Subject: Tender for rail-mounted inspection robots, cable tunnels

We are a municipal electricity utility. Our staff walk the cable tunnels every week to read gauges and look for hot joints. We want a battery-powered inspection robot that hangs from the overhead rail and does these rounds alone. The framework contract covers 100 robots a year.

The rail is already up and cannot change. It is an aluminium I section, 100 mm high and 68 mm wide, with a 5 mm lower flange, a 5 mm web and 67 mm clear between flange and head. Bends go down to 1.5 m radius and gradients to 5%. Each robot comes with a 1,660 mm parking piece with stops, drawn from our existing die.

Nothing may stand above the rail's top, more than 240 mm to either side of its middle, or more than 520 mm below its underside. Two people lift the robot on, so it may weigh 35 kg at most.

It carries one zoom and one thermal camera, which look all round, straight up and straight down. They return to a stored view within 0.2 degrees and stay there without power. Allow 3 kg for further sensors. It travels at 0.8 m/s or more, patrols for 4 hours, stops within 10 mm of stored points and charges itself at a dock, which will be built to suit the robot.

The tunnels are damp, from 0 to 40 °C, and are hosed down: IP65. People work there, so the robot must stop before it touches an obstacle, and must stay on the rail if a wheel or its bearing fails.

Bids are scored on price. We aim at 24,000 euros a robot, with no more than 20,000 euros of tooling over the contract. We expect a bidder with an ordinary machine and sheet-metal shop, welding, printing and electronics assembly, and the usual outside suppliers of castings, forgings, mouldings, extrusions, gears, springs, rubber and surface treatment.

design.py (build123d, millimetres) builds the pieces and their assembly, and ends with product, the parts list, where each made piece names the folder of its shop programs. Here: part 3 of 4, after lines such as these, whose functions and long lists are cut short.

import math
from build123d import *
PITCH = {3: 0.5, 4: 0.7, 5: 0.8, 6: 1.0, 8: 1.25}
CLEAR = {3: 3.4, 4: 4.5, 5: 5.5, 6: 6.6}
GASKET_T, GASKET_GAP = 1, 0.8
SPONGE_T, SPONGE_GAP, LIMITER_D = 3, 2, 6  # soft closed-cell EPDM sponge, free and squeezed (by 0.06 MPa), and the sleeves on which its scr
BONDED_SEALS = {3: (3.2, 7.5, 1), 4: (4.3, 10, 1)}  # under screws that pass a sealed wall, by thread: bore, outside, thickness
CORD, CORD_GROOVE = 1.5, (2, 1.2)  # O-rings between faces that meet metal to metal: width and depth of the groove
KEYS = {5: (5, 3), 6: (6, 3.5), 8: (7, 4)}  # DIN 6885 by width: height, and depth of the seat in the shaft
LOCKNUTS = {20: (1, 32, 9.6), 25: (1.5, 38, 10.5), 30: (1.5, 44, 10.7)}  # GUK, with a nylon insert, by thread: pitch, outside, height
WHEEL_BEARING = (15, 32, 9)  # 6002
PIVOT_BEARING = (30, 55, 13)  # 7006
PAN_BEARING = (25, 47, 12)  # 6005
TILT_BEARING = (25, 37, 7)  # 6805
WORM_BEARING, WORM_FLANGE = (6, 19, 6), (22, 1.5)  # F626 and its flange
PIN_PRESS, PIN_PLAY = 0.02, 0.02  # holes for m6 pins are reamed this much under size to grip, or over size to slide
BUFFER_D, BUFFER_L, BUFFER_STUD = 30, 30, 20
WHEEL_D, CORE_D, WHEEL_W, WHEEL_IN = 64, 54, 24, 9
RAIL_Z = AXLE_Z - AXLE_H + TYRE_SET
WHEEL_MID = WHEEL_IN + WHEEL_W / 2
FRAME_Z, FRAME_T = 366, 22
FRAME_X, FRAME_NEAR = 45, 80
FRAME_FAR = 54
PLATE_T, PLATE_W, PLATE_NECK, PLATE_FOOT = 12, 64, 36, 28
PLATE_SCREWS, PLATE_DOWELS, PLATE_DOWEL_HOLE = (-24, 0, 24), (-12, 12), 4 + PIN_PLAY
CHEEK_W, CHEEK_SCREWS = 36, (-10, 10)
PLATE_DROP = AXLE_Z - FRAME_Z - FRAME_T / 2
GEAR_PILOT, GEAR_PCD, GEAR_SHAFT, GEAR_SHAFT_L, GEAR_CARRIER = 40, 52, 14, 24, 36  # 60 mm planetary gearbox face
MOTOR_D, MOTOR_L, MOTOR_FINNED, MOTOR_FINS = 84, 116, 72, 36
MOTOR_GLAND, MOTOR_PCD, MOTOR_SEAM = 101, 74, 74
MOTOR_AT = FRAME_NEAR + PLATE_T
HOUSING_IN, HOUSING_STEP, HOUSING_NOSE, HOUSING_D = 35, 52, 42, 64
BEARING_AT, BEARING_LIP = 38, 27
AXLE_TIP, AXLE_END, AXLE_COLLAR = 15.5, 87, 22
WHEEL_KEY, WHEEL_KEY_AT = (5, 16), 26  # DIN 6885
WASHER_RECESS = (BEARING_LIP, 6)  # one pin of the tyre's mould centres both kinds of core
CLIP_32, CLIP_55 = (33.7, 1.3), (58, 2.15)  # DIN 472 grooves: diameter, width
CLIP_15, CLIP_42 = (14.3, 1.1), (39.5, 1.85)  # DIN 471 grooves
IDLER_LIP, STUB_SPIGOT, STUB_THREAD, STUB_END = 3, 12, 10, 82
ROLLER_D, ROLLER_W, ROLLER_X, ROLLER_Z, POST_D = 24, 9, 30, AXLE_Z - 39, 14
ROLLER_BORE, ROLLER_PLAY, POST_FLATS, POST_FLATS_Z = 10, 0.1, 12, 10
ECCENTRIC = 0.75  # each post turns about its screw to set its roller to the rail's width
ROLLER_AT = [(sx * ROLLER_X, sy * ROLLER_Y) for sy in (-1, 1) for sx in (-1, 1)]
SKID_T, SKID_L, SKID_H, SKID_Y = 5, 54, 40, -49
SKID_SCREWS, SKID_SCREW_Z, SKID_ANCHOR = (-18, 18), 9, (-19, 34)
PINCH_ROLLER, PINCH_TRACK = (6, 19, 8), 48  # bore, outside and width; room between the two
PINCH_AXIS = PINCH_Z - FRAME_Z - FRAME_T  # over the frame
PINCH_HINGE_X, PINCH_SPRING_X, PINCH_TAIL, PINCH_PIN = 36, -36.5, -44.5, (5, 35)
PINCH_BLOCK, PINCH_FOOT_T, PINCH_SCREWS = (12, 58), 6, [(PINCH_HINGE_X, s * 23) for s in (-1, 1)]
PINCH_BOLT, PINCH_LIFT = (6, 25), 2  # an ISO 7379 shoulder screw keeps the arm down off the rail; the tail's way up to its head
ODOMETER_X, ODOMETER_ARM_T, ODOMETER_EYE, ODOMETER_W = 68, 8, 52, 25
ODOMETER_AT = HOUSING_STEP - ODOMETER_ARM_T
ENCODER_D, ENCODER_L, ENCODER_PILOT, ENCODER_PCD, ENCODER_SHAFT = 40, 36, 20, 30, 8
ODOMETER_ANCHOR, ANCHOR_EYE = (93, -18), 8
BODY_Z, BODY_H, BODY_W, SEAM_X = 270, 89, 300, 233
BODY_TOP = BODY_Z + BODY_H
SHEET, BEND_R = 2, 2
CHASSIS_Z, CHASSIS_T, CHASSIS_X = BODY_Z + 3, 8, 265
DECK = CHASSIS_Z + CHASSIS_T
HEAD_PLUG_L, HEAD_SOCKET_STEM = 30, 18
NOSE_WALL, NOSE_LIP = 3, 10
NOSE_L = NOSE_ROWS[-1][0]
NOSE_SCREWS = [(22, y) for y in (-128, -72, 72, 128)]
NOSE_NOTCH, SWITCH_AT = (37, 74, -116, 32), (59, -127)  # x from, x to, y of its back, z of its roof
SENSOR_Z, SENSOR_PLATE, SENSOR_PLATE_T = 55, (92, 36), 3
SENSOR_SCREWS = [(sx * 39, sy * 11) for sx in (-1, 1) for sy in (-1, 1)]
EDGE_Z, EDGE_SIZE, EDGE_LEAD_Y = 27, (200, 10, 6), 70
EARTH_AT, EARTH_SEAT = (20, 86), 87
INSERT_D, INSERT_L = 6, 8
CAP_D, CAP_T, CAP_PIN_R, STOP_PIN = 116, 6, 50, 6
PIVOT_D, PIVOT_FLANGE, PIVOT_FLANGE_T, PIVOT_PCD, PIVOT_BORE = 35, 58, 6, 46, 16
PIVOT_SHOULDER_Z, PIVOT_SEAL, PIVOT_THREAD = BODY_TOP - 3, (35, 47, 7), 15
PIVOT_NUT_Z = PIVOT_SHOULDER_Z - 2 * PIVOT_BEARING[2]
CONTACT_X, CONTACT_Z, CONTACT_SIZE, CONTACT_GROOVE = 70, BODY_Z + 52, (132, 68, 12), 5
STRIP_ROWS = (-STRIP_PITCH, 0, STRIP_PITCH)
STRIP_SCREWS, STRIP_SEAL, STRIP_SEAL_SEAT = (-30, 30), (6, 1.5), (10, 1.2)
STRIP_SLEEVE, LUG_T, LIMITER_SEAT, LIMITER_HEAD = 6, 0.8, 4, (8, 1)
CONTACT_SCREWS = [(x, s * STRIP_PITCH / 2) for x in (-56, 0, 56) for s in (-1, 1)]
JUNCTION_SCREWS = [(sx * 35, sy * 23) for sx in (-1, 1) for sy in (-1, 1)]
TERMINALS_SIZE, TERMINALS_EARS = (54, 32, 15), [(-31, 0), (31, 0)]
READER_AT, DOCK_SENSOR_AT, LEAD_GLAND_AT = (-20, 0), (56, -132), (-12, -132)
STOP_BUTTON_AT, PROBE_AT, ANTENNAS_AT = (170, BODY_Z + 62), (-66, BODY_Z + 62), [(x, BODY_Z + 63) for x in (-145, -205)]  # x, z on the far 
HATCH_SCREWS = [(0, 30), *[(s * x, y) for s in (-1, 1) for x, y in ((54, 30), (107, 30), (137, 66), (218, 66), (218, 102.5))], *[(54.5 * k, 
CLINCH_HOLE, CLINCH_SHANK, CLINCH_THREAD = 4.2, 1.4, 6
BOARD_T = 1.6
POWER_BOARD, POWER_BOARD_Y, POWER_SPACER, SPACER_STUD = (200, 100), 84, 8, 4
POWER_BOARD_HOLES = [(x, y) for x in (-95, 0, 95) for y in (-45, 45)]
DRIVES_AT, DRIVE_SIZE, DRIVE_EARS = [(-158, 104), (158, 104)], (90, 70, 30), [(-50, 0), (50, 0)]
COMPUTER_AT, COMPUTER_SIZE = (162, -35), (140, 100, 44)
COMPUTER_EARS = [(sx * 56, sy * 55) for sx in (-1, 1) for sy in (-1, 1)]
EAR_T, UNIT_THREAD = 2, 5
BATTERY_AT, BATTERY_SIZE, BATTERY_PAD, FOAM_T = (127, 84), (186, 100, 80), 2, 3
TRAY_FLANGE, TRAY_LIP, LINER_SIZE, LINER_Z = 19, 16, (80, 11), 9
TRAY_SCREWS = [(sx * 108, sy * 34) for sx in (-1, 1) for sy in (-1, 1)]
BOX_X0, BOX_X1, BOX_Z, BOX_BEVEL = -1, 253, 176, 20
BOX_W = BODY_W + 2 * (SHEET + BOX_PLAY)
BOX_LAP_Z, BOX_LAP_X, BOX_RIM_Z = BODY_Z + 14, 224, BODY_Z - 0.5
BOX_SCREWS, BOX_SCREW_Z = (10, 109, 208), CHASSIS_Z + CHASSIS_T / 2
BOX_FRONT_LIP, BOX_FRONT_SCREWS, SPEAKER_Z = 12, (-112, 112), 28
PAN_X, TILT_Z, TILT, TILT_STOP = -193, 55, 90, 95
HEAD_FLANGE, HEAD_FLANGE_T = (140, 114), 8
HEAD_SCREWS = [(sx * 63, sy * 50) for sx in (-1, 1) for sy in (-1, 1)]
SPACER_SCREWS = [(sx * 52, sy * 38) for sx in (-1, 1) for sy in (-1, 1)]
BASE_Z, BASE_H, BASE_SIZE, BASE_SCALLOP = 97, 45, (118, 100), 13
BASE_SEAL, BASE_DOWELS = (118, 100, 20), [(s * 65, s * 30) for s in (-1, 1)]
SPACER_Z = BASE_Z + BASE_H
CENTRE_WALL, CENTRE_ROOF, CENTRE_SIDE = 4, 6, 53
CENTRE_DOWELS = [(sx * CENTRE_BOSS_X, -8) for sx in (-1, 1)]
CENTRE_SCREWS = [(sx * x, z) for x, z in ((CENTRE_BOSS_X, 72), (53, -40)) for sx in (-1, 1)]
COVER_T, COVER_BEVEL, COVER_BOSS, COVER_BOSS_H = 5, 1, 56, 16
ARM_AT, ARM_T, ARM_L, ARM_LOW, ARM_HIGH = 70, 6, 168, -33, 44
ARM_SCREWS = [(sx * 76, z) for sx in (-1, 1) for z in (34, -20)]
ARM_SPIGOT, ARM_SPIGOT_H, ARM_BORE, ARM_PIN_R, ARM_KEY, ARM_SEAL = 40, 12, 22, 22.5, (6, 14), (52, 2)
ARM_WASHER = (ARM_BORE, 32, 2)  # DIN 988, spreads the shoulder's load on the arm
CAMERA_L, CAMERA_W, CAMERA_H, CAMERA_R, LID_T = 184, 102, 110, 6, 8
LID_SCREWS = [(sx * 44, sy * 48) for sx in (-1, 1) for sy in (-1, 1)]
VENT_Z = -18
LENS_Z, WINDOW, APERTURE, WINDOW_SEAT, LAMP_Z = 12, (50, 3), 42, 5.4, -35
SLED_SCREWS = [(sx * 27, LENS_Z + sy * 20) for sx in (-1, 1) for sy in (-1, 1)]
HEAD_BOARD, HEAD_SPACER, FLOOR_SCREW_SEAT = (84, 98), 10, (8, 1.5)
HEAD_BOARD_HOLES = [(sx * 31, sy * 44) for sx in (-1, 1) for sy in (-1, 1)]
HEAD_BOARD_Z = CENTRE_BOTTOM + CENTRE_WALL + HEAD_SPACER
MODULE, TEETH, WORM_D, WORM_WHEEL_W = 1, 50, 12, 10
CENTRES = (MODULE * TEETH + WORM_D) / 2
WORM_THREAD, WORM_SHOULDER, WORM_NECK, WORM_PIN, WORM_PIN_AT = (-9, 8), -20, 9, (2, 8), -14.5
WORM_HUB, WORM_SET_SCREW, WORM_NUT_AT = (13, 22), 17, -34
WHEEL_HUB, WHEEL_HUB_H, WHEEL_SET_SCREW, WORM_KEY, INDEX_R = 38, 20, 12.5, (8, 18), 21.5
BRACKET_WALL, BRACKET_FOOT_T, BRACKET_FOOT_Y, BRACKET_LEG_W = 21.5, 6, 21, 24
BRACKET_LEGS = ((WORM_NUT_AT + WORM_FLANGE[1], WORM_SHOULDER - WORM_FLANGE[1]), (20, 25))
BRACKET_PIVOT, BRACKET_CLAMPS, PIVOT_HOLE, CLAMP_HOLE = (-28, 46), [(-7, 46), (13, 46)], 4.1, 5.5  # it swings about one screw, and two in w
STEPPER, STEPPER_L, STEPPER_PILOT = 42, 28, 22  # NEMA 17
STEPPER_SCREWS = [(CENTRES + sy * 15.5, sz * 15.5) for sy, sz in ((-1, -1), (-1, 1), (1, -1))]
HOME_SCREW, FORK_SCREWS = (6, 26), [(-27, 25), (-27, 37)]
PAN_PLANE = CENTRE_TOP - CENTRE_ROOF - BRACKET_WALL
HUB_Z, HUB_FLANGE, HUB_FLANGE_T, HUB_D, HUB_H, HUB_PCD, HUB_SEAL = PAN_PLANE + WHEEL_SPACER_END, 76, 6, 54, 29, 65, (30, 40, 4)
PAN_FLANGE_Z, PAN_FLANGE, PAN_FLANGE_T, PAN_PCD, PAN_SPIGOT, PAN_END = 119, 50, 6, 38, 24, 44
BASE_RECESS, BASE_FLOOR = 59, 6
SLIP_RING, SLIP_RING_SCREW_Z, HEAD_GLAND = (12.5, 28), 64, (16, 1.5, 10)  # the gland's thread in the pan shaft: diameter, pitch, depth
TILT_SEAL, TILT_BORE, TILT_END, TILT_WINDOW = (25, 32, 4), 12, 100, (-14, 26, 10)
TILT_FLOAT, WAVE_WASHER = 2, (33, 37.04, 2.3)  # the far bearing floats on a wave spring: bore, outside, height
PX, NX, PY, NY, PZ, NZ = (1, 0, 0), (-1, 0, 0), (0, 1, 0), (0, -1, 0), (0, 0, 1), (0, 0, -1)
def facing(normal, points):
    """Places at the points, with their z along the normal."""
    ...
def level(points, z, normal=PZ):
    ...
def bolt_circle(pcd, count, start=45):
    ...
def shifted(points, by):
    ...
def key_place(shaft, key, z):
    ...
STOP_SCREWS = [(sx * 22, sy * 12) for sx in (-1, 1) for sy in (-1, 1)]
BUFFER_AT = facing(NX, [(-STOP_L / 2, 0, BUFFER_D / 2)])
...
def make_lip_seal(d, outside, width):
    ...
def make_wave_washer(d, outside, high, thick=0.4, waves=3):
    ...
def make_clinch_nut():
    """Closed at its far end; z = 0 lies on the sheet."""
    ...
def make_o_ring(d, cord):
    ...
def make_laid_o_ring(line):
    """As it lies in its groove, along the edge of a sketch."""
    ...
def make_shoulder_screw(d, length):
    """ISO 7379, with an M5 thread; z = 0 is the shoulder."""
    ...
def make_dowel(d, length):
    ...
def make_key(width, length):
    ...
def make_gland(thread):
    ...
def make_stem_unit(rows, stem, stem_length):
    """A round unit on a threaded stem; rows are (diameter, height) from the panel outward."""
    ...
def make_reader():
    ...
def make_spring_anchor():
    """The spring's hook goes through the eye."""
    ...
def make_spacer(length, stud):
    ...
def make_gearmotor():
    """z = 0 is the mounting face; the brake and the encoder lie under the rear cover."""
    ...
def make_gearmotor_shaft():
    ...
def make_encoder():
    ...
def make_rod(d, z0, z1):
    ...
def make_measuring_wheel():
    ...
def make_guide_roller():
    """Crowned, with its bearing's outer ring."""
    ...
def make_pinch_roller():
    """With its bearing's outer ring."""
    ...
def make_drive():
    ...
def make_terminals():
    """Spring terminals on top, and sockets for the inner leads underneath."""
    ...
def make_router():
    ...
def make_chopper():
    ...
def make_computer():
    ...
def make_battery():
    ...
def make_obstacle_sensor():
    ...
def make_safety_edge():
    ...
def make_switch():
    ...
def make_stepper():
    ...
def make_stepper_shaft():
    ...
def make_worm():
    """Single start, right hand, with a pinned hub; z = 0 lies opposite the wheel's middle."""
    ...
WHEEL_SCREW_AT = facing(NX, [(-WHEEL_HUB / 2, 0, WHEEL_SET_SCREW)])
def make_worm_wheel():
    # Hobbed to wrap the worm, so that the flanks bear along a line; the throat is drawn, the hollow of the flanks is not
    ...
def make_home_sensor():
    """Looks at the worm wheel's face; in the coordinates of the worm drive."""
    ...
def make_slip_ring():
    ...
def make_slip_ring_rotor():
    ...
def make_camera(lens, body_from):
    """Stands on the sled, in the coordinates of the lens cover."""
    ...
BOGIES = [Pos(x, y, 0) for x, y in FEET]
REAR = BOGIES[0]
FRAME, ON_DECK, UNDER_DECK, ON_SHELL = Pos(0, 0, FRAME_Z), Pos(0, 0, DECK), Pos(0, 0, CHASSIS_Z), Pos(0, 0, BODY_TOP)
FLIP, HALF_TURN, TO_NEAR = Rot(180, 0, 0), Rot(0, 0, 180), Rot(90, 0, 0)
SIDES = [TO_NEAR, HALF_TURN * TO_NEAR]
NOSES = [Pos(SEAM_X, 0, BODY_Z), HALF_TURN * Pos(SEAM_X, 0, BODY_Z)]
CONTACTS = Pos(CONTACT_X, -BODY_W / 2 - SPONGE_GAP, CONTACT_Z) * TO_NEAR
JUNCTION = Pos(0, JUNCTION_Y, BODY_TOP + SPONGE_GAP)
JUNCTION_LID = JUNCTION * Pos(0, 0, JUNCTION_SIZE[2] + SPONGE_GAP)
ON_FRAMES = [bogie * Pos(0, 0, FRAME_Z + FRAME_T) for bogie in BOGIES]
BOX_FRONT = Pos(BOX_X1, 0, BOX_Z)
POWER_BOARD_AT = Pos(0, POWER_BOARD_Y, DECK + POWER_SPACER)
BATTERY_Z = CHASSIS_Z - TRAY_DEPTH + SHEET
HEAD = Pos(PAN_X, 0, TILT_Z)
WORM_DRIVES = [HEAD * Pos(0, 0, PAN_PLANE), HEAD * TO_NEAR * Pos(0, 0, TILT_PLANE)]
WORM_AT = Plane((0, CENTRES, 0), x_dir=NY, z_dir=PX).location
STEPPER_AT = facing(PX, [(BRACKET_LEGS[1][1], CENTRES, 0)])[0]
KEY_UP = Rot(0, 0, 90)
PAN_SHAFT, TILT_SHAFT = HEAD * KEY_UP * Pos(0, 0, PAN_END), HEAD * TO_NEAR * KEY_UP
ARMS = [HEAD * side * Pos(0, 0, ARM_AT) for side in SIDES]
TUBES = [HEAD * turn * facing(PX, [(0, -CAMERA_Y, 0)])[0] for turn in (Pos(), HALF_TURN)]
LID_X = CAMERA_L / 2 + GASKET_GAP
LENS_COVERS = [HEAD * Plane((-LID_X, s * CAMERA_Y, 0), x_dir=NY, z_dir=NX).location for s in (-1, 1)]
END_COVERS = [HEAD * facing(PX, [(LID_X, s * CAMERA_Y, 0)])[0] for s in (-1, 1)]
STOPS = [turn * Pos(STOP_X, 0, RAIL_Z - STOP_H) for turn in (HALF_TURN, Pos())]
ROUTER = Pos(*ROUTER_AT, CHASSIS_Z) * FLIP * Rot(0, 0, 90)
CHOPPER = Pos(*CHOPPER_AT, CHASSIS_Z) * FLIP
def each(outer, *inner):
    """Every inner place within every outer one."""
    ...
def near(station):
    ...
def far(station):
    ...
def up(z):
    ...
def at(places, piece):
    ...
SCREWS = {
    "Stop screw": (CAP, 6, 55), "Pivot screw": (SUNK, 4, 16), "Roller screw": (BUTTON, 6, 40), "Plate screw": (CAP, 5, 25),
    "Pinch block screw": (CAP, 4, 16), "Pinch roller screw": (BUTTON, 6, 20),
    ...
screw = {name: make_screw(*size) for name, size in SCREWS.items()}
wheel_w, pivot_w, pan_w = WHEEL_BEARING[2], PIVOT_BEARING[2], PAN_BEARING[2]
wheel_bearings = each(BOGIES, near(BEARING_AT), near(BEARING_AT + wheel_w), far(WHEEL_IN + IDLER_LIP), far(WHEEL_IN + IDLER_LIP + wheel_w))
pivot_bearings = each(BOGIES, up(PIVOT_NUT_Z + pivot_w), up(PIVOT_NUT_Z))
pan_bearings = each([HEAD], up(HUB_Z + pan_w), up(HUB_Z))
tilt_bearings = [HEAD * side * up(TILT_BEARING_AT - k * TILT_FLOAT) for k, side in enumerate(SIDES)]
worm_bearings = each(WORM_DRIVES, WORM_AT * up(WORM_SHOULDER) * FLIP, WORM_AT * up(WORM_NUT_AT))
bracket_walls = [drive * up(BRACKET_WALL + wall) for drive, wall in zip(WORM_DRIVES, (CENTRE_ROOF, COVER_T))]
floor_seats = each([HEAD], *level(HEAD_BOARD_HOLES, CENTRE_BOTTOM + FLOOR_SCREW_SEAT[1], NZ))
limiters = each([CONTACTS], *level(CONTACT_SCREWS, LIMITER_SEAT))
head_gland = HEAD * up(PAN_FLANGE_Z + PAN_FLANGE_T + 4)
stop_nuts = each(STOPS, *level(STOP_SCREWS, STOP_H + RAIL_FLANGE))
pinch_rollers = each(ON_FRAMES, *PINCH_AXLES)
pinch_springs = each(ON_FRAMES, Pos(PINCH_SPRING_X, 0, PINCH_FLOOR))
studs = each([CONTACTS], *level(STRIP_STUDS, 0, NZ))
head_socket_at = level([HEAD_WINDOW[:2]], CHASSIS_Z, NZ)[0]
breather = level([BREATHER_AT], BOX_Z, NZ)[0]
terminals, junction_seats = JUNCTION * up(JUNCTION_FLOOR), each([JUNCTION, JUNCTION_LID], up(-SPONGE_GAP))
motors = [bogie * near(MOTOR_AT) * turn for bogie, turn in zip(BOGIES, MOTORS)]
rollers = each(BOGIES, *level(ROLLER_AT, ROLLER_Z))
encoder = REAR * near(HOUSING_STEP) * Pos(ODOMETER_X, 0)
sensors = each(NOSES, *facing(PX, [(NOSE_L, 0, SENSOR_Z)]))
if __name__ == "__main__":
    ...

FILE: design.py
    switch = NOSES[0] * level([SWITCH_AT], NOSE_NOTCH[3], NZ)[0]
    stop_button, probe, *antennas = facing(PY, [(x, BODY_W / 2, z) for x, z in (STOP_BUTTON_AT, PROBE_AT, *ANTENNAS_AT)])
    reader, dock_sensor, lead_gland = level([READER_AT, DOCK_SENSOR_AT, LEAD_GLAND_AT], BODY_TOP)
    box_bosses = each([BOX_FRONT], *level([(-BOX_FRONT_LIP / 2, y) for y in BOX_FRONT_SCREWS], 0, NZ))
    side_covers = [HEAD * side * up(CENTRE_SIDE) for side in SIDES]
    lids = [lid for pair in zip(LENS_COVERS, END_COVERS) for lid in pair]
    lamp, microphone = each(LENS_COVERS, Pos(0, LAMP_Z, LID_T))
    earth_lug = REAR * facing(NX, [(-FRAME_X - SKID_T, SKID_Y + SKID_ANCHOR[0], FRAME_Z + SKID_ANCHOR[1])])[0]
    earth_gland = NOSES[1] * Pos(*EARTH_AT, EARTH_SEAT)
    tray_walls = [Rot(0, 0, 90 * k) * facing(NX, [(BATTERY_SIZE[k % 2] / 2 + BATTERY_PAD, 0, 0)])[0] for k in range(4)]
    spring_way = (SPRING_HIGH - SPRING_LOW).normalized()
    behind_sheet, squeezed = up(-SHEET) * FLIP, up((GASKET_GAP - GASKET_T) / 2 - GASKET_GAP)
    fork_z = -STEPPER / 2 - SHEET
    glass_z = (WINDOW_SEAT - WINDOW[1]) / 2

    assembly = Compound(children=[
        up(RAIL_Z) * make_rail(),  # Rail-1
        *at(STOPS, make_end_stop()),  # End stop
        *at(each(STOPS, *BUFFER_AT), make_stem_unit([(BUFFER_D, 0), (BUFFER_D, BUFFER_L - 2), (BUFFER_D - 4, BUFFER_L)], 8, BUFFER_STUD)),  # Buffer
        *at(each(STOPS, *level(STOP_SCREWS, 0, NZ)), screw["Stop screw"]),  # Stop screw
        *at(stop_nuts, make_nut(6, 10, 5.2, 1.8)),  # Stop nut

        *at(each(BOGIES, FRAME), make_bogie_frame()),  # Bogie frame
        *at(each(BOGIES, FRAME), make_pivot()),  # Pivot
        *at(each(BOGIES, *level(bolt_circle(PIVOT_PCD, 4), FRAME_Z + FRAME_T)), screw["Pivot screw"]),  # Pivot screw
        *at(each(BOGIES, Pos(0, -CAP_PIN_R, FRAME_Z - 6)), make_dowel(STOP_PIN, 16)),  # Swivel pin
        *at(each(BOGIES, *level(ROLLER_AT, FRAME_Z + FRAME_T)), make_roller_post()),  # Roller post
        *at(rollers, make_ring(ROLLER_BORE, ROLLER_BORE + 3, ROLLER_W)),  # Roller core
        *at(rollers, make_guide_roller()),  # Guide roller
        *at(each(rollers, Pos(ECCENTRIC, 0, ROLLER_W)), make_ring(6.4, 18, 1.6)),  # Roller washer
        *at(each(rollers, Pos(ECCENTRIC, 0, ROLLER_W + 1.6)), screw["Roller screw"]),  # Roller screw
        *at(ON_FRAMES, make_pinch_block()),  # Pinch block
        *at(each(ON_FRAMES, *level(PINCH_SCREWS, PINCH_FOOT_T)), screw["Pinch block screw"]),  # Pinch block screw
        *at(each(ON_FRAMES, *facing(PY, [(PINCH_HINGE_X, -PINCH_PIN[1] / 2, PINCH_AXIS)])), make_dowel(*PINCH_PIN)),  # Pinch pin
        *at(ON_FRAMES, make_pinch_arm()),  # Pinch arm
        *at(pinch_springs, make_pinch_spring()),  # Pinch spring
        *at(pinch_springs, make_shoulder_screw(*PINCH_BOLT)),  # Pinch bolt
        *at(pinch_rollers, make_ring(PINCH_ROLLER[0], PINCH_ROLLER[0] + 3, PINCH_ROLLER[2])),  # Pinch roller core
        *at(pinch_rollers, make_pinch_roller()),  # Pinch roller
        *at(each(pinch_rollers, up(PINCH_ROLLER[2])), screw["Pinch roller screw"]),  # Pinch roller screw
        *at(each(BOGIES, *facing(PX, [(FRAME_X, SKID_Y, FRAME_Z)])), make_skid_plate()),  # Skid plate
        *at(each(BOGIES, *facing(PX, [(-FRAME_X - SKID_T, 0, FRAME_Z)])), make_near_catch()),  # Near catch
        *at(each(BOGIES, *facing(PX, [(-FRAME_X - SKID_T, 0, FRAME_Z)])), make_far_catch()),  # Far catch
        *at(each(each(BOGIES, FRAME), *catch_places(FRAME_X + SKID_T)), screw["Catch screw"]),  # Catch screw
        *at(each(each(BOGIES, FRAME), *skid_places(-1, FRAME_X + SKID_T), *skid_places(1, FRAME_X + SKID_T)), screw["Skid screw"]),  # Skid screw
        *at(each(BOGIES, near(FRAME_NEAR)), make_side_plate()),  # Side plate
        *at(each(BOGIES, *[near(FRAME_NEAR - 8) * Pos(x, -PLATE_DROP) for x in PLATE_DOWELS]), make_dowel(4, 16)),  # Plate dowel
        *at(each(BOGIES, *[near(MOTOR_AT) * Pos(x, -PLATE_DROP) for x in PLATE_SCREWS]), screw["Plate screw"]),  # Plate screw
        *at(each(BOGIES, near(HOUSING_IN)), make_axle_housing()),  # Axle housing
        *at(wheel_bearings, make_inner_ring(WHEEL_BEARING)),  # Wheel bearing inner ring
        *at(wheel_bearings, make_outer_ring(WHEEL_BEARING)),  # Wheel bearing outer ring
        *at(each(BOGIES, near(BEARING_AT + 2 * wheel_w), far(WHEEL_IN + IDLER_LIP + 2 * wheel_w)), make_circlip(28, CLIP_32[0], 1.2)),  # Bearing circlip
        *at(each(BOGIES, near(AXLE_TIP)), make_drive_axle()),  # Drive axle
        *at(each(BOGIES, near(0) * key_place(WHEEL_BEARING[0], WHEEL_KEY, WHEEL_KEY_AT)), make_key(*WHEEL_KEY)),  # Wheel key
        *at(each(BOGIES, near(WHEEL_IN)), make_drive_core()),  # Drive core
        *at(each(BOGIES, far(WHEEL_IN)), make_idler_core()),  # Idler core
        *at(each(BOGIES, near(WHEEL_IN), far(WHEEL_IN)), make_tyre()),  # Tyre
        *at(each(BOGIES, near(WHEEL_IN + WASHER_RECESS[1]) * FLIP), make_ring(6.4, 18, 1.6)),  # Wheel washer
        *at(each(BOGIES, near(WHEEL_IN + WASHER_RECESS[1] - 1.6) * FLIP), screw["Wheel screw"]),  # Wheel screw
        *at(motors, make_gearmotor()),  # Gearmotor
        *at(each(BOGIES, near(MOTOR_AT)), make_gearmotor_shaft()),  # Gearmotor shaft
        *at(each(each(BOGIES, near(HOUSING_STEP + 5.5)), *level(bolt_circle(GEAR_PCD, 4), 0, NZ)), screw["Gearbox screw"]),  # Gearbox screw
        *at(each(motors, *level(bolt_circle(MOTOR_PCD, 3, 60), MOTOR_L)), screw["Motor cover screw"]),  # Motor cover screw
        *at(each(motors, *facing(PX, [(MOTOR_D / 2 + 0.5, 0, MOTOR_GLAND)])), make_gland(16)),  # Motor gland
        *at(each(BOGIES, far(FRAME_FAR)), make_idler_cheek()),  # Idler cheek
        *at(each(BOGIES, *[far(FRAME_FAR + PLATE_T) * Pos(x, -PLATE_DROP) for x in CHEEK_SCREWS]), screw["Cheek screw"]),  # Cheek screw
        *at(each(BOGIES, far(WHEEL_IN)), make_stub_axle()),  # Stub axle
        *at(each(BOGIES, far(WHEEL_IN + IDLER_LIP - 1)), make_circlip(CLIP_15[0], 19, 1)),  # Axle circlip
        *at(each(BOGIES, far(FRAME_FAR + PLATE_T)), make_ring(10.5, 20, 2)),  # Axle washer
        *at(each(BOGIES, far(FRAME_FAR + PLATE_T + 2)), make_nut(STUB_THREAD, 16, 8.4, 3)),  # Axle nut

        REAR * near(ODOMETER_AT) * make_odometer_arm(),  # Odometer arm-1
        REAR * near(ODOMETER_AT - 0.1 - 1.75) * make_circlip(CLIP_42[0], 47, 1.75),  # Arm circlip-1
        encoder * make_encoder(),  # Encoder-1
        encoder * make_rod(ENCODER_SHAFT, WHEEL_MID - HOUSING_STEP - 4, 10),  # Encoder shaft-1
        *at(each([encoder], *level(bolt_circle(ENCODER_PCD, 3, 90), -ODOMETER_ARM_T, NZ)), screw["Encoder screw"]),  # Encoder screw
        REAR * near(WHEEL_MID - ODOMETER_W / 2) * Pos(ODOMETER_X, 0) * make_measuring_wheel(),  # Measuring wheel-1
        *at([REAR * facing(PX, [SPRING_LOW - (ANCHOR_EYE, 0, 0)])[0], REAR * near(HOUSING_STEP) * Pos(*ODOMETER_ANCHOR) * Rot(0, 0, -45)], make_spring_anchor()),  # Spring anchor
        REAR * Plane(SPRING_LOW + 2 * spring_way, z_dir=spring_way).location * make_odometer_spring(),  # Odometer spring-1
        earth_lug * make_ring(4.3, 8, 0.8),  # Earth lug-1
        earth_lug * up(0.8) * screw["Earth screw"],  # Earth screw-1

        UNDER_DECK * make_chassis(),  # Chassis-1
        *at(each(BOGIES, ON_DECK), make_foot()),  # Foot
        *at(level(FOOT_SCREWS, CHASSIS_Z, NZ), screw["Foot screw"]),  # Foot screw
        *at(pivot_bearings, make_inner_ring(PIVOT_BEARING)),  # Pivot bearing inner ring
        *at(pivot_bearings, make_outer_ring(PIVOT_BEARING)),  # Pivot bearing outer ring
        *at(each(BOGIES, up(PIVOT_NUT_Z - 2)), make_circlip(49, CLIP_55[0], 2)),  # Foot circlip
        *at(each(BOGIES, up(PIVOT_NUT_Z) * FLIP), make_locknut(PIVOT_BEARING[0])),  # Pivot nut
        *at(each(BOGIES, up(BODY_TOP + CAP_T - PIVOT_SEAL[2])), make_lip_seal(*PIVOT_SEAL)),  # Pivot seal
        *at(each(BOGIES, ON_SHELL), make_foot_cap()),  # Foot cap
        *at(level(CAP_SCREWS, BODY_TOP + CAP_T), screw["Cap screw"]),  # Cap screw
        up(BODY_Z) * make_shell(),  # Shell-1
        *at(level(HATCH_SCREWS, BODY_TOP - SHEET, NZ) + each([CONTACTS], *level(CONTACT_SCREWS, -SPONGE_GAP - SHEET, NZ)), make_clinch_nut()),  # Clinch nut
        ON_SHELL * make_hatch_gasket(),  # Hatch gasket-1
        *at(level(HATCH_SCREWS, BODY_TOP), make_ring(CLEAR[3], LIMITER_D, SPONGE_GAP)),  # Hatch spacer
        ON_SHELL * up(SPONGE_GAP) * make_hatch(),  # Hatch-1
        *at(level(HATCH_SCREWS, BODY_TOP + SPONGE_GAP + SHEET), screw["Hatch screw"]),  # Hatch screw
        NOSES[0] * make_front_nose(),  # Front nose-1
        NOSES[1] * make_rear_nose(),  # Rear nose-1
        *at(each(NOSES, *level(NOSE_SCREWS, DECK - BODY_Z)) + each(box_bosses, up(-SHEET - 0.2) * FLIP), make_ring(4, INSERT_D, INSERT_L)),  # Insert
        *at(each(NOSES, *level(NOSE_SCREWS, CHASSIS_Z - BODY_Z, NZ)), screw["Nose screw"]),  # Nose screw
        *at(sensors, make_sensor_plate()),  # Sensor plate
        *at(each(sensors, up(-NOSE_WALL)), make_obstacle_sensor()),  # Obstacle sensor
        *at(each(sensors, *level(SENSOR_SCREWS, SENSOR_PLATE_T)), screw["Sensor screw"]),  # Sensor screw
        *at(each(NOSES, *facing(PX, [(NOSE_L, 0, EDGE_Z)])), make_safety_edge()),  # Safety edge
        probe * make_stem_unit([(26, 0), (26, 5), (20, 5), (20, 12), (24, 12), (24, 19), (18, 19), (18, 25), (21, 25), (21, 31), (18, 33)], 16, 14),  # Climate probe-1
        switch * make_switch(),  # Main switch-1
        switch * make_nut(6, 10, 3.2),  # Switch nut-1
        CONTACTS * make_contact_block(),  # Contact block-1
        CONTACTS * up(-SPONGE_GAP) * make_contact_gasket(),  # Contact gasket-1
        *at(each([CONTACTS], *level(STRIP_STUDS, CONTACT_SIZE[2] - CONTACT_GROOVE - STRIP_SEAL_SEAT[1] / 2)), make_o_ring(*STRIP_SEAL)),  # Strip O-ring
        *at([CONTACTS * Pos(0, y, CONTACT_SIZE[2] - CONTACT_GROOVE) for y in STRIP_ROWS], make_charging_strip()),  # Charging strip
        *at(each(studs, FLIP), make_ring(4.3, STRIP_SLEEVE, CONTACT_SIZE[2] - CONTACT_GROOVE)),  # Strip sleeve
        *at(studs[0::2], make_ring(4.3, 9, LUG_T)),  # Strip washer
        *at(studs[1::2], make_ring(4.3, 8, LUG_T)),  # Strip lug
        *at(each(studs, up(LUG_T)), make_ring(4.3, 9, 0.5)),  # Spring washer
        *at(each(studs, up(LUG_T + 0.5)), screw["Strip screw"]),  # Strip screw
        *at(limiters, make_limiter()),  # Block limiter
        *at(each(limiters, up(LIMITER_HEAD[1])), screw["Block screw"]),  # Block screw
        *at(junction_seats, make_junction_gasket()),  # Junction gasket
        *at(each(junction_seats, *level(JUNCTION_SCREWS, 0)), make_ring(CLEAR[3], LIMITER_D, SPONGE_GAP)),  # Junction spacer
        JUNCTION * make_junction_box(),  # Junction box-1
        *at(each([JUNCTION], *gland_places(16)), make_gland(16)),  # Junction gland
        JUNCTION * gland_places(12)[0] * make_gland(12),  # Encoder gland-1
        *at(each([JUNCTION], *level(JUNCTION_SCREWS, -SPONGE_GAP - SHEET, NZ)), screw["Junction screw"]),  # Junction screw
        terminals * make_terminals(),  # Terminal block-1
        *at(each([terminals], *level(TERMINALS_EARS, EAR_T)), screw["Terminal screw"]),  # Terminal screw
        JUNCTION_LID * make_junction_lid(),  # Junction lid-1
        *at(each([JUNCTION_LID], *level(JUNCTION_SCREWS, SHEET)), screw["Junction lid screw"]),  # Junction lid screw
        reader * make_reader(),  # Tag reader-1
        *at([reader * behind_sheet, probe * behind_sheet, *each([lamp, microphone], up(-LID_T) * FLIP),
             breather * behind_sheet, head_socket_at * up(-CHASSIS_T) * FLIP], make_nut(16, 24, 8)),  # Sensor nut
        dock_sensor * make_stem_unit([(26, 0), (26, 20), (23, 22)], 12, 10),  # Dock sensor-1
        dock_sensor * behind_sheet * make_nut(12, 18, 6),  # Dock sensor nut-1
        *at([lead_gland, earth_gland], make_gland(8)),  # Lead gland
        *at([lead_gland * behind_sheet, earth_gland * up(-NOSE_WALL) * FLIP], make_nut(8, 13, 4)),  # Lead gland nut
        head_socket_at * make_stem_unit([(22, 0), (22, 3), (18, 3), (18, 24), (12, HEAD_PLUG_L)], 16, HEAD_SOCKET_STEM),  # Head connector-1
        stop_button * make_stem_unit([(30, 0), (30, 6), (18, 6), (18, 12), (34, 12), (34, 18), (28, 22)], 22, 42),  # Stop button-1
        stop_button * behind_sheet * make_nut(22, 27, 6),  # Stop button nut-1
        *at(antennas, make_stem_unit([(12, 0), (12, 10), (10, 12), (9, 34), (6, 36)], 6, 9)),  # Antenna
        *at(each(antennas, behind_sheet), make_nut(6, 10, 3.2)),  # Antenna nut
        *at(level(DRIVES_AT, DECK), make_drive()),  # Servo drive
        ROUTER * make_router(),  # Router-1
        CHOPPER * make_chopper(),  # Brake chopper-1
        *at(level(DRIVE_HOLES, DECK + EAR_T) + level(ROUTER_HOLES + CHOPPER_HOLES, CHASSIS_Z - EAR_T, NZ), screw["Unit screw"]),  # Unit screw
        *at(each([POWER_BOARD_AT], *level(POWER_BOARD_HOLES, -POWER_SPACER)), make_spacer(POWER_SPACER, SPACER_STUD)),  # Board spacer
        POWER_BOARD_AT * make_power_board(),  # Power board-1
        *at(each([POWER_BOARD_AT], *level(POWER_BOARD_HOLES, BOARD_T)), screw["Board screw"]),  # Board screw

        Pos(*COMPUTER_AT, CHASSIS_Z) * FLIP * make_computer(),  # Computer-1
        *at(level(shifted(COMPUTER_EARS, COMPUTER_AT), CHASSIS_Z - EAR_T, NZ), screw["Computer screw"]),  # Computer screw
        Pos(*BATTERY_AT, BATTERY_Z) * make_battery(),  # Battery-1
        Pos(*BATTERY_AT, CHASSIS_Z - FOAM_T) * make_battery_pad(),  # Battery pad-1
        Pos(*BATTERY_AT, CHASSIS_Z) * make_battery_tray(),  # Battery tray-1
        *at(each([Pos(*BATTERY_AT, BATTERY_Z + LINER_Z)], *tray_walls), make_battery_liner()),  # Battery liner
        *at(level(shifted(TRAY_SCREWS, BATTERY_AT), CHASSIS_Z - SHEET, NZ), screw["Tray screw"]),  # Tray screw
        Pos(BOX_X0, 0, BOX_Z) * make_box_cover(),  # Box cover-1
        Pos(BOX_X0, 0, BOX_Z) * make_box_wall(),  # Box wall-1
        up(BOX_RIM_Z - SHEET) * make_box_rim(),  # Box rim-1
        BOX_FRONT * make_box_front(),  # Box front-1
        *at(box_bosses, screw["Box front screw"]),  # Box front screw
        BOX_FRONT * facing(NX, [(-6, 0, SPEAKER_Z)])[0] * make_stem_unit([(40, 0), (40, 4), (24, 12), (24, 18)], 30, 1),  # Loudspeaker-1
        breather * make_stem_unit([(22, 0), (22, 3), (18, 5)], 16, 11),  # Breather-1
        up(BOX_RIM_Z) * make_box_seal(),  # Box seal-1
        *at([p for s in (-1, 1) for p in facing((0, s, 0), [(x, s * BOX_W / 2, BOX_SCREW_Z) for x in BOX_SCREWS])], screw["Box screw"]),  # Box screw

        HEAD * up(SPACER_Z) * make_head_spacer(),  # Head spacer-1
        *at(level(shifted(SPACER_SCREWS, (PAN_X, 0)), DECK), screw["Spacer screw"]),  # Spacer screw
        HEAD * up(SPACER_Z - CORD_GROOVE[1] / 2) * make_laid_o_ring(base_seal_line()),  # Base O-ring-1
        *at(each([HEAD], *level(BASE_DOWELS, SPACER_Z - HEAD_FLANGE_T)), make_dowel(4, 12)),  # Base dowel
        HEAD * up(BASE_Z) * make_head_base(),  # Head base-1
        *at(each([HEAD], *level(HEAD_SCREWS, BASE_Z + BASE_H - HEAD_FLANGE_T, NZ)), screw["Head screw"]),  # Head screw
        PAN_SHAFT * make_pan_shaft(),  # Pan shaft-1
        head_gland * make_gland(HEAD_GLAND[0]),  # Head gland-1
        *at(each([HEAD], *level(bolt_circle(PAN_PCD, 4), PAN_FLANGE_Z + PAN_FLANGE_T + BASE_FLOOR)), screw["Base screw"]),  # Base screw
        HEAD * up(PAN_PLANE - WORM_WHEEL_W / 2) * FLIP * make_locknut(PAN_BEARING[0]),  # Pan nut-1
        HEAD * up(PAN_END) * make_slip_ring(),  # Slip ring-1
        HEAD * up(PAN_END) * make_slip_ring_rotor(),  # Slip ring rotor-1
        HEAD * facing(NY, [(0, -SLIP_RING[0] / 2 - 6, SLIP_RING_SCREW_Z)])[0] * screw["Slip ring screw"],  # Slip ring screw-1
        WORM_DRIVES[0] * up(fork_z) * make_slip_ring_fork(),  # Slip ring fork-1
        *at(each(WORM_DRIVES[:1], *level(FORK_SCREWS, fork_z, NZ)), screw["Fork screw"]),  # Fork screw
        HEAD * up(HUB_Z) * make_pan_hub(),  # Pan hub-1
        *at(each([HEAD], *level(bolt_circle(HUB_PCD, 4, 0), HUB_Z + HUB_FLANGE_T)), screw["Hub screw"]),  # Hub screw
        *at(pan_bearings, make_inner_ring(PAN_BEARING)),  # Pan bearing inner ring
        *at(pan_bearings, make_outer_ring(PAN_BEARING)),  # Pan bearing outer ring
        HEAD * up(HUB_Z + HUB_H - HUB_SEAL[2]) * make_lip_seal(*HUB_SEAL),  # Pan seal-1
        HEAD * make_centre_housing(),  # Centre housing-1
        side_covers[0] * make_drive_cover(),  # Drive cover-1
        side_covers[1] * make_side_cover(),  # Side cover-1
        *at(each(side_covers, up(CORD_GROOVE[1] / 2)), make_laid_o_ring(cover_seal_line())),  # Cover O-ring
        *at(each(side_covers, *level(CENTRE_DOWELS, COVER_T, NZ)), make_dowel(4, 12)),  # Cover dowel
        *at(each(side_covers, *level(CENTRE_SCREWS, COVER_T)), screw["Cover screw"]),  # Cover screw
        *at(each([HEAD], *level(HEAD_BOARD_HOLES, HEAD_BOARD_Z - HEAD_SPACER)), make_spacer(HEAD_SPACER, 0)),  # Head board spacer
        HEAD * up(HEAD_BOARD_Z) * make_head_board(),  # Head board-1
        *at(each([HEAD], *level(HEAD_BOARD_HOLES, HEAD_BOARD_Z + BOARD_T)), screw["Head board screw"]),  # Head board screw
        *at(floor_seats, make_ring(*BONDED_SEALS[3])),  # Floor washer
        *at(each(floor_seats, up(BONDED_SEALS[3][2])), screw["Floor screw"]),  # Floor screw

        *at(WORM_DRIVES, make_worm_bracket()),  # Worm bracket
        *at(each(bracket_walls, *level([BRACKET_PIVOT, *BRACKET_CLAMPS], 0)), make_ring(*BONDED_SEALS[4])),  # Clamp washer
        *at(each(bracket_walls, *level([BRACKET_PIVOT], BONDED_SEALS[4][2])), screw["Bracket screw"]),  # Bracket screw
        *at(each(bracket_walls, *level(BRACKET_CLAMPS, BONDED_SEALS[4][2])), screw["Clamp screw"]),  # Clamp screw
        *at(each(WORM_DRIVES, WORM_AT), make_worm_shaft()),  # Worm shaft
        *at(each(WORM_DRIVES, WORM_AT * facing(PY, [(0, -WORM_PIN[1] / 2, WORM_PIN_AT)])[0]), make_circlip(1.2, WORM_PIN[0] + PIN_PRESS, WORM_PIN[1])),  # Worm pin
        *at(each(WORM_DRIVES, WORM_AT), make_worm()),  # Worm
        *at(worm_bearings, make_inner_ring(WORM_BEARING)),  # Worm bearing inner ring
        *at(worm_bearings, make_outer_ring(WORM_BEARING, WORM_FLANGE)),  # Worm bearing outer ring
        *at(each(worm_bearings[1::2], up(WORM_BEARING[2])), make_worm_spacer()),  # Worm spacer
        *at(each(worm_bearings[1::2], FLIP), make_nut(6, 10, 5.2, 1.8)),  # Worm nut
        *at(each(WORM_DRIVES, *level([(WORM_SET_SCREW, CENTRES)], -6, NZ)), screw["Worm set screw"]),  # Worm set screw
        *at(each(WORM_DRIVES, STEPPER_AT), make_stepper()),  # Stepper
        *at(each(WORM_DRIVES, STEPPER_AT), make_stepper_shaft()),  # Stepper shaft
        *at(each(WORM_DRIVES, *facing(NX, [(BRACKET_LEGS[1][0], y, z) for y, z in STEPPER_SCREWS])), screw["Stepper screw"]),  # Stepper screw
        *at(WORM_DRIVES, make_home_sensor()),  # Home sensor
        *at(each(WORM_DRIVES, *level([HOME_SCREW], BRACKET_WALL - BRACKET_FOOT_T - 3, NZ)), screw["Home screw"]),  # Home screw
        *at(each(WORM_DRIVES, KEY_UP), make_worm_wheel()),  # Worm wheel
        *at(each(WORM_DRIVES, KEY_UP * WHEEL_SCREW_AT[0] * up(TILT_BEARING[0] / 2 + 6 - WHEEL_HUB / 2)), screw["Wheel set screw"]),  # Wheel set screw
        *at(WORM_DRIVES, make_wheel_spacer()),  # Wheel spacer
        *at([HEAD * KEY_UP * key_place(PAN_BEARING[0], WORM_KEY, PAN_KEY_Z), TILT_SHAFT * key_place(TILT_BEARING[0], WORM_KEY, TILT_KEY_Z)], make_key(*WORM_KEY)),  # Worm wheel key

        TILT_SHAFT * make_tilt_shaft(),  # Tilt shaft-1
        *at(tilt_bearings, make_inner_ring(TILT_BEARING)),  # Tilt bearing inner ring
        *at(tilt_bearings, make_outer_ring(TILT_BEARING)),  # Tilt bearing outer ring
        tilt_bearings[1] * up(TILT_BEARING[2] + (TILT_FLOAT - WAVE_WASHER[2]) / 2) * make_wave_washer(*WAVE_WASHER),  # Wave washer-1
        *at(each(side_covers, up(COVER_BOSS_H - TILT_SEAL[2])), make_lip_seal(*TILT_SEAL)),  # Tilt seal
        *at(ARMS, make_ring(ARM_WASHER[0] + 0.1, *ARM_WASHER[1:])),  # Arm washer
        *at(ARMS, make_tilt_arm()),  # Tilt arm
        *at([TILT_SHAFT * key_place(ARM_BORE, ARM_KEY, s * ARM_KEY_Z) for s in (1, -1)], make_key(*ARM_KEY)),  # Arm key
        *at(each(ARMS, Pos(0, ARM_PIN_R, ARM_T - 10)), make_dowel(4, 10)),  # Tilt pin
        *at(each(ARMS, up(ARM_T + ARM_SPIGOT_H)), make_locknut(20)),  # Arm nut
        *at(each(ARMS, up(ARM_T - 0.75)), make_o_ring(*ARM_SEAL)),  # Arm O-ring
        *at(each(ARMS, *level(ARM_SCREWS, 0, NZ)), screw["Arm screw"]),  # Arm screw
        *at(TUBES, make_camera_tube()),  # Camera tube
        *at(each(TUBES, *facing(NX, [(-CAMERA_W / 2, VENT_Z, 0)])), make_stem_unit([(16, 0), (16, 1.5), (13, 3)], 12, 6)),  # Vent plug
        *at(LENS_COVERS, make_lens_cover()),  # Lens cover
        *at(END_COVERS, make_end_cover()),  # End cover
        *at(each(TUBES, up(LID_X) * squeezed, up(-CAMERA_L / 2) * squeezed), make_lid_gasket()),  # Lid gasket
        *at(each(lids, *level(LID_SCREWS, LID_T - 3.5)), screw["Lid screw"]),  # Lid screw
        LENS_COVERS[0] * Pos(0, LENS_Z, glass_z) * make_rod(WINDOW[0], 0, WINDOW[1]),  # Glass window-1
        LENS_COVERS[1] * Pos(0, LENS_Z, glass_z) * make_rod(WINDOW[0], 0, WINDOW[1]),  # Germanium window-1
        *at(each(LENS_COVERS, Pos(0, LENS_Z, WINDOW_SEAT - glass_z / 2), Pos(0, LENS_Z, glass_z / 2)), make_o_ring(47, 1.5)),  # Window O-ring
        *at(LENS_COVERS, make_camera_sled()),  # Camera sled
        *at(each(LENS_COVERS, *level(SLED_SCREWS, -SHEET, NZ)), screw["Sled screw"]),  # Sled screw
        LENS_COVERS[0] * make_camera(38, -14),  # Zoom camera-1
        LENS_COVERS[1] * make_camera(40, -28),  # Thermal camera-1
        *at(each(LENS_COVERS, *sled_places(SHEET)), screw["Camera screw"]),  # Camera screw
        lamp * make_stem_unit([(24, 0), (24, 2), (21, 3)], 16, 30),  # Lamp-1
        microphone * make_stem_unit([(20, 0), (20, 2), (17, 3)], 16, 30),  # Microphone-1
    ])

    def made(name, material, finish, **more):
        return name, {"folder": name.lower().replace(" ", "_"), "material": material, "finish": finish, **more}

    def bought(name, what, finish=None, grams=None, threads=None, **more):
        words = {"finish": finish, "grams": grams, "threads": threads}
        return name, {"bought": what, **{k: v for k, v in words.items() if v}, **more}

    def threads(places, d, depth, pitch=None, male=False):
        return [{"male": male, "d": d, "pitch": pitch or PITCH[d], "from": list(p.position), "to": list((p * up(-depth)).position)} for p in places]

    def stem(d, length, pitch):
        return threads([Pos()], d, length, pitch, male=True)

    def through(d, length, pitch=None):
        return threads([up(length)], d, length, pitch)

    def rings(name, what, **more):
        return [bought(f"{name} bearing {ring} ring", what, **more) for ring in ("inner", "outer")]

    AL, EXTRUDED, SHEET_AL, STAINLESS, EPDM = "aluminium 6061-T6", "aluminium 6063-T6", "aluminium 5052-H32", "stainless steel 303", "rubber EPDM"
    BRIGHT, BLACK, DARK, MID, PALE = "aluminium", "black anodised", "#4b4b4e paint", "#626264 paint", "#b2b2b0 paint"
    GEARMOTOR = "geared brushless servo motor 24 V 100 W 3000 rpm, ratio 10:1, with spring-applied brake and encoder"
    STEPPER_MOTOR = "stepper motor NEMA 17 x 28, 24 V 1.2 A, 0.22 N m"
    ROLLER, ENCODER = "guide roller 10 x 24 x 9, polyurethane on a ball bearing", "incremental encoder 40 mm, 12 V, 1000 lines, NPN open-collector outputs, IP65"
    PINCH, CAPSULE = "pressure roller 6 x 19 x 8, polyurethane on a ball bearing", "capsule slip ring 12.5 mm, 18 circuits of 2 A, 24 V and Ethernet"
    BLACK_SCREWS = ("Plate screw", "Head screw", "Cover screw", "Lid screw", "Box screw", "Hatch screw", "Block screw", "Junction lid screw")
    pieces = dict([
        made("Rail", EXTRUDED, "aluminium"), made("End stop", AL, BRIGHT),
        made("Bogie frame", AL, BRIGHT), made("Side plate", AL, BRIGHT), made("Idler cheek", AL, BRIGHT), made("Skid plate", AL, BRIGHT),
        made("Near catch", "stainless steel 304", "stainless steel"), made("Far catch", "stainless steel 304", "stainless steel"),
        made("Axle housing", AL, BRIGHT), made("Drive axle", STAINLESS, "stainless steel"), made("Stub axle", STAINLESS, "stainless steel"),
        made("Drive core", AL, BRIGHT), made("Idler core", AL, BRIGHT), made("Tyre", "TPU", "#2a2422 rubber"), made("Roller post", AL, BLACK),
        made("Odometer arm", AL, BRIGHT), made("Odometer spring", "stainless steel 304", "stainless steel"),
        made("Pinch block", AL, BRIGHT), made("Pinch arm", AL, BRIGHT), made("Pinch spring", "stainless steel 304", "stainless steel"),
        made("Pivot", STAINLESS, "stainless steel"), made("Foot", AL, BRIGHT), made("Foot cap", AL, BRIGHT),
        made("Chassis", AL, BRIGHT), made("Shell", SHEET_AL, DARK), made("Front nose", "resin", DARK), made("Rear nose", "resin", DARK),
        made("Sensor plate", AL, BRIGHT), made("Contact block", "acetal (POM)", "black plastic"), made("Charging strip", "brass C360", "brass"),
        made("Junction box", AL, BLACK), made("Junction lid", SHEET_AL, BLACK), made("Power board", "FR4", "green plastic"), made("Head board", "FR4", "green plastic"),
        made("Box cover", SHEET_AL, MID), made("Box wall", SHEET_AL, MID), made("Box front", "resin", "#3c4146 paint"),
        made("Box seal", "foam", "black rubber"), made("Box rim", SHEET_AL, MID), made("Hatch", SHEET_AL, DARK), made("Hatch gasket", "foam", "black rubber"),
        made("Junction gasket", "foam", "black rubber"), made("Contact gasket", "foam", "black rubber"),
        made("Battery tray", SHEET_AL, BRIGHT), made("Battery pad", "foam", "black rubber"), made("Battery liner", "foam", "black rubber"),
        made("Head spacer", AL, "black paint"), made("Head base", AL, PALE),
        made("Centre housing", EXTRUDED, PALE), made("Drive cover", AL, PALE), made("Side cover", AL, PALE),
        made("Pan hub", AL, BLACK), made("Pan shaft", STAINLESS, "stainless steel"), made("Tilt shaft", STAINLESS, "stainless steel"),
        made("Worm bracket", AL, BRIGHT), made("Worm shaft", STAINLESS, "stainless steel"), made("Wheel spacer", STAINLESS, "stainless steel"),
        made("Worm spacer", "stainless steel 420", "stainless steel"),
        made("Slip ring fork", SHEET_AL, BRIGHT), made("Tilt arm", AL, PALE), made("Camera tube", EXTRUDED, PALE),
        made("Lens cover", AL, PALE), made("End cover", AL, PALE), made("Lid gasket", EPDM, "#8a8a88 rubber"), made("Camera sled", SHEET_AL, BRIGHT),

        *[bought(name, f"{kind} M{size}x{length}", "blackened steel" if name in BLACK_SCREWS else "stainless steel") for name, (kind, size, length) in SCREWS.items()],
        # A stock pair for 31 centres, run in with synthetic worm gear grease; the wheel comes with its bore, keyway, set screw hole and home mark
        bought("Worm", "worm, module 1, one start, 12 pitch diameter, bore 6, case-hardened and ground", "steel", material="alloy steel 42CrMo4"),
        bought("Worm wheel", "throated worm wheel, module 1, 50 teeth, bore 25 with keyway", "bronze", threads=threads(WHEEL_SCREW_AT, 5, (WHEEL_HUB - TILT_BEARING[0]) / 2),
               material="phosphor bronze"),
        *rings("Wheel", "BEARING 6002"), *rings("Pan", "BEARING 6005"), *rings("Tilt", "BEARING 6805"),
        *rings("Worm", "flanged ball bearing F626, 6 x 19 x 6", finish="steel", material="bearing steel 100Cr6"),
        *rings("Pivot", "angular contact ball bearing 7006, 30 x 55 x 13", finish="steel", material="bearing steel 100Cr6"),
        bought("Swivel pin", "ISO2338 6x16"), bought("Plate dowel", "ISO2338 4x16"), bought("Tilt pin", "ISO2338 4x10"),
        bought("Pinch pin", "ISO2338 5x35"), bought("Base dowel", "ISO2338 4x12"), bought("Cover dowel", "ISO2338 4x12"),
        bought("Axle washer", "ISO7089 M10"), bought("Axle nut", "ISO7040 M10"), bought("Worm nut", "ISO7040 M6"), bought("Stop nut", "ISO7040 M6"),
        bought("Strip washer", "ISO7089 M4"), bought("Spring washer", "DIN137 M4"), bought("Lead gland nut", "ISO4035 M8"),
        bought("Sensor nut", "ISO4035 M16x1.5"), bought("Dock sensor nut", "ISO4035 M12x1"), bought("Antenna nut", "ISO4035 M6x0.75"), bought("Switch nut", "ISO4035 M6x0.75"),
        bought("Motor gland", "GLAND M16", "nickel"), bought("Junction gland", "GLAND M16", "nickel"), bought("Encoder gland", "GLAND M12", "nickel"),
        bought("Head gland", "GLAND M16", "nickel"), bought("Lead gland", "cable gland M8, for 3 to 5 mm", "nickel", 6, stem(8, 8, PITCH[8])),
        bought("Arm O-ring", "ORING 52x2"), bought("Window O-ring", "ORING 47x1.5"), bought("Strip O-ring", "ORING 6x1.5"),
        bought("Cover O-ring", "O-ring 162 x 1.5", "black rubber", material="rubber NBR"), bought("Base O-ring", "O-ring 126 x 1.5", "black rubber", material="rubber NBR"),
        *[bought(name, "large washer ISO 7093 M6", "stainless steel", material="stainless steel 304") for name in ("Wheel washer", "Roller washer")],
        bought("Worm pin", "slotted spring pin ISO 8752 2 x 8", "blackened steel", material="spring steel"),
        bought("Arm washer", "hardened support washer DIN 988 22 x 32 x 2", "steel", material="spring steel"),
        *[bought(name, f"bonded sealing washer M{size}", "stainless steel", material="stainless steel 304") for name, size in (("Clamp washer", 4), ("Floor washer", 3))],
        *[bought(name, "spacer 3.4 x 6 x 2", "stainless steel", material="stainless steel 304") for name in ("Hatch spacer", "Junction spacer")],
        bought("Block limiter", "headed compression limiter M3, 6 x 6, head 8 x 1", "stainless steel", material="stainless steel 304"),
        bought("Strip sleeve", "brass spacer 4.3 x 6 x 7", "brass", material="brass C360"),
        bought("Pinch bolt", "shoulder screw ISO 7379 6 x 25, M5", "stainless steel", threads=stem(5, 9.5, PITCH[5]), material="stainless steel 304"),
        *[bought(name, f"parallel key DIN 6885 A {w} x {KEYS[w][0]} x {length}", "steel", material="steel C45")
          for name, (w, length) in (("Wheel key", WHEEL_KEY), ("Worm wheel key", WORM_KEY), ("Arm key", ARM_KEY))],
        *[bought(name, f"circlip DIN {what}", "blackened steel", material="spring steel", flexible=True)
          for name, what in (("Bearing circlip", "472 32 x 1.2"), ("Foot circlip", "472 55 x 2"), ("Axle circlip", "471 15 x 1"), ("Arm circlip", "471 42 x 1.75"))],
        *[bought(name, f"self-locking slotted nut with nylon insert GUK M{d} x {pitch}", "zinc steel", threads=through(d, high, pitch), material="steel C45")
          for name, (d, (pitch, _, high)) in zip(("Arm nut", "Pan nut", "Pivot nut"), LOCKNUTS.items())],
        *[bought(name, "radial lip seal {} x {} x {}".format(*size), "black rubber", material="rubber NBR")
          for name, size in (("Pivot seal", PIVOT_SEAL), ("Pan seal", HUB_SEAL), ("Tilt seal", TILT_SEAL))],
        bought("Buffer", "rubber buffer 30 x 30 with M8 stud", "black rubber", 40, stem(8, BUFFER_STUD, PITCH[8]), material="rubber NR"),
        bought("Wave washer", "wave spring washer that clings in a 37 bore, 4 high when free, 60 N at 2", "steel", material="spring steel", flexible=True),
        bought("Clinch nut", "self-clinching blind nut M3", "stainless steel", 2, threads(level([(0, 0)], -CLINCH_SHANK, NZ), 3, CLINCH_THREAD)),
        *[bought(name, "ring terminal M4", "nickel", material="copper") for name in ("Earth lug", "Strip lug")],
        bought("Roller core", ROLLER, "steel", 4), bought("Guide roller", ROLLER, "#d8d8d2 plastic", 10),
        bought("Pinch roller core", PINCH, "steel", 2), bought("Pinch roller", PINCH, "black rubber", 5, material="TPU"),
        bought("Gearmotor", GEARMOTOR, "#18181a paint", 1950, threads(level(bolt_circle(GEAR_PCD, 4), 0, NZ), 5, 12)
               + threads(level(bolt_circle(MOTOR_PCD, 3, 60), MOTOR_L), 3, 9) + threads(facing(PX, [(MOTOR_D / 2 + 0.5, 0, MOTOR_GLAND)]), 16, 9, 1.5)),
        bought("Gearmotor shaft", GEARMOTOR, "steel", 100),
        bought("Encoder", ENCODER, "aluminium", 100, threads(level(bolt_circle(ENCODER_PCD, 3, 90), 0, NZ), 3, 6)), bought("Encoder shaft", ENCODER, "steel", 18),
        bought("Measuring wheel", "measuring wheel 64 x 25, polyurethane, clamp hub for an 8 shaft", "black rubber", material="TPU"),
        bought("Spring anchor", "spring anchor post M4, with an eye", "stainless steel", 2, stem(4, 5, 0.7)),
        bought("Insert", "bonded threaded insert M4 x 8", "brass", threads=through(4, INSERT_L), material="brass C360"),
        bought("Board spacer", "hex spacer M3 x 8, male-female", "brass", 2, stem(3, SPACER_STUD, 0.5) + threads([up(POWER_SPACER)], 3, POWER_SPACER - 2)),
        bought("Head board spacer", "hex spacer M3 x 10, tapped through", "brass", 2, through(3, HEAD_SPACER)),
        bought("Obstacle sensor", "obstacle sensor 12 V 1 W, laser range finder and two ultrasonic transducers, field 0.5 m, with an input for a safety edge and a stop contact",
               "black plastic", 80, threads(level(SENSOR_SCREWS, 0), 3, 8)),
        bought("Safety edge", "self-adhesive pressure-sensitive safety edge 200 x 10 x 6", "black rubber", 15, material=EPDM),
        # The units on a threaded stem come with a sealing washer, which is drawn as part of them
        bought("Climate probe", "temperature and humidity probe 12 V, M16", "stainless steel", 55, stem(16, 14, 1.5)),
        bought("Main switch", "sealed toggle switch 30 V 3 A", "nickel", 8, threads([up(6)], 6, 6 + NOSE_WALL, 0.75, male=True)),
        bought("Tag reader", "RFID reader 12 V 2 W, M16 stem", "black plastic", 130, stem(16, 14, 1.5)),
        bought("Dock sensor", "magnetic proximity sensor 12 V, NPN open-collector output, M12 stem", "black plastic", 30, stem(12, 10, 1)),
        bought("Terminal block", "feed-through spring terminal block, 28 poles, 12 A", "#3f8f4f plastic", 35),
        bought("Head connector", "keyed panel socket M16 with its cable plug, 19 poles of 3 A", "nickel", 45, stem(16, HEAD_SOCKET_STEM, 1.5)),
        bought("Breather", "breather, drain and burst vent M16 x 1.5", "black plastic", 6, stem(16, 11, 1.5)),
        bought("Stop button", "emergency stop button 22 mm, 30 V 3 A, two normally closed contacts", "#c0281e plastic", 60, stem(22, 14, 1.5)),
        bought("Stop button nut", "panel nut M22 x 1.5", "black plastic", 4, through(22, 6, 1.5)),
        bought("Antenna", "stub antenna 2.4 and 5 GHz, bulkhead mount", "black plastic", 12, stem(6, 9, 0.75)),
        bought("Servo drive", "brushless servo drive 24 V (20 to 50), 8 A, 16 A peak, CAN, with safe torque off, a limit input for each direction and a regulated brake output",
               "#2b2f36 paint", 300),
        bought("Brake chopper", "shunt regulator 31 V, 10 A peak, 40 W on a plate, with its resistor and a thermal cut-out", "aluminium", 130),
        bought("Router", "industrial wireless router with Ethernet switch, 12 V 5 W", "#2f4f7a paint", 220),
        bought("Computer", "fanless industrial computer 12 V 15 W", "#3a3d42 paint", 800),
        bought("Battery", "lithium-ion battery 25.9 V 25 Ah, 35 cells 21700 in seven groups in series, with protection board and thermistor", "#1f5fa8 plastic", 3400),
        bought("Loudspeaker", "sealed loudspeaker 40 mm, 8 ohm 3 W", "black plastic", 30),
        bought("Stepper", STEPPER_MOTOR, "#202022 paint", 190, threads(level([(y - CENTRES, z) for y, z in STEPPER_SCREWS], 0, NZ), 3, 4.5)),
        bought("Stepper shaft", STEPPER_MOTOR, "steel", 4),
        bought("Home sensor", "reflective optical sensor 5 V", "black plastic", 3),
        bought("Slip ring", CAPSULE, "black plastic", 14), bought("Slip ring rotor", CAPSULE, "brass", 4),
        bought("Vent plug", "breather vent plug M12 x 1", "black plastic", 3, stem(12, 6, 1)),
        bought("Glass window", "optical glass window 50 x 3", "clear", material="glass"),
        bought("Germanium window", "coated germanium window 50 x 3", "#2a2238 plastic", 31),
        bought("Zoom camera", "network zoom camera block 12 V 5 W, with lamp output", "#26262a paint", 260, threads(sled_places(0), 3, 5)),
        bought("Thermal camera", "network thermal camera 12 V 3 W, with audio input", "#26262a paint", 230, threads(sled_places(0), 3, 5)),
        bought("Lamp", "LED spot lamp 12 V 3 W, M16", "aluminium", 25, stem(16, 30, 1.5)),
        bought("Microphone", "sealed microphone, M16", "black plastic", 15, stem(16, 30, 1.5)),
    ])

    def own(k, *names):
        """The copies of the k-th set; a name stands for one copy a set, (name, n) for n."""
        counted = [name if isinstance(name, tuple) else (name, 1) for name in names]
        return [f"{name}-{k * n + i + 1}" for name, n in counted for i in range(n)]

    def one(name, k=0):
        return f"{name}-{k + 1}"

    def bearing(name, k):
        return own(k, f"{name} bearing inner ring", f"{name} bearing outer ring")

    def put(names, way=None, travel=40, **more):
        names = [names] if isinstance(names, str) else names
        return {"put": names, **({"from": list(way), "travel": travel} if way else {}), **more}

    def aside(name, steps, way, travel):
        """A group that is built aside, and its way in."""
        return [{"group": name, "steps": steps}, put("@" + name, way, travel)]

    def listed(steps):
        return [name for step in steps for name in (listed(step["steps"]) if "group" in step else step["put"]) if name[0] != "@"]

    ENDS = ("rear", "front")
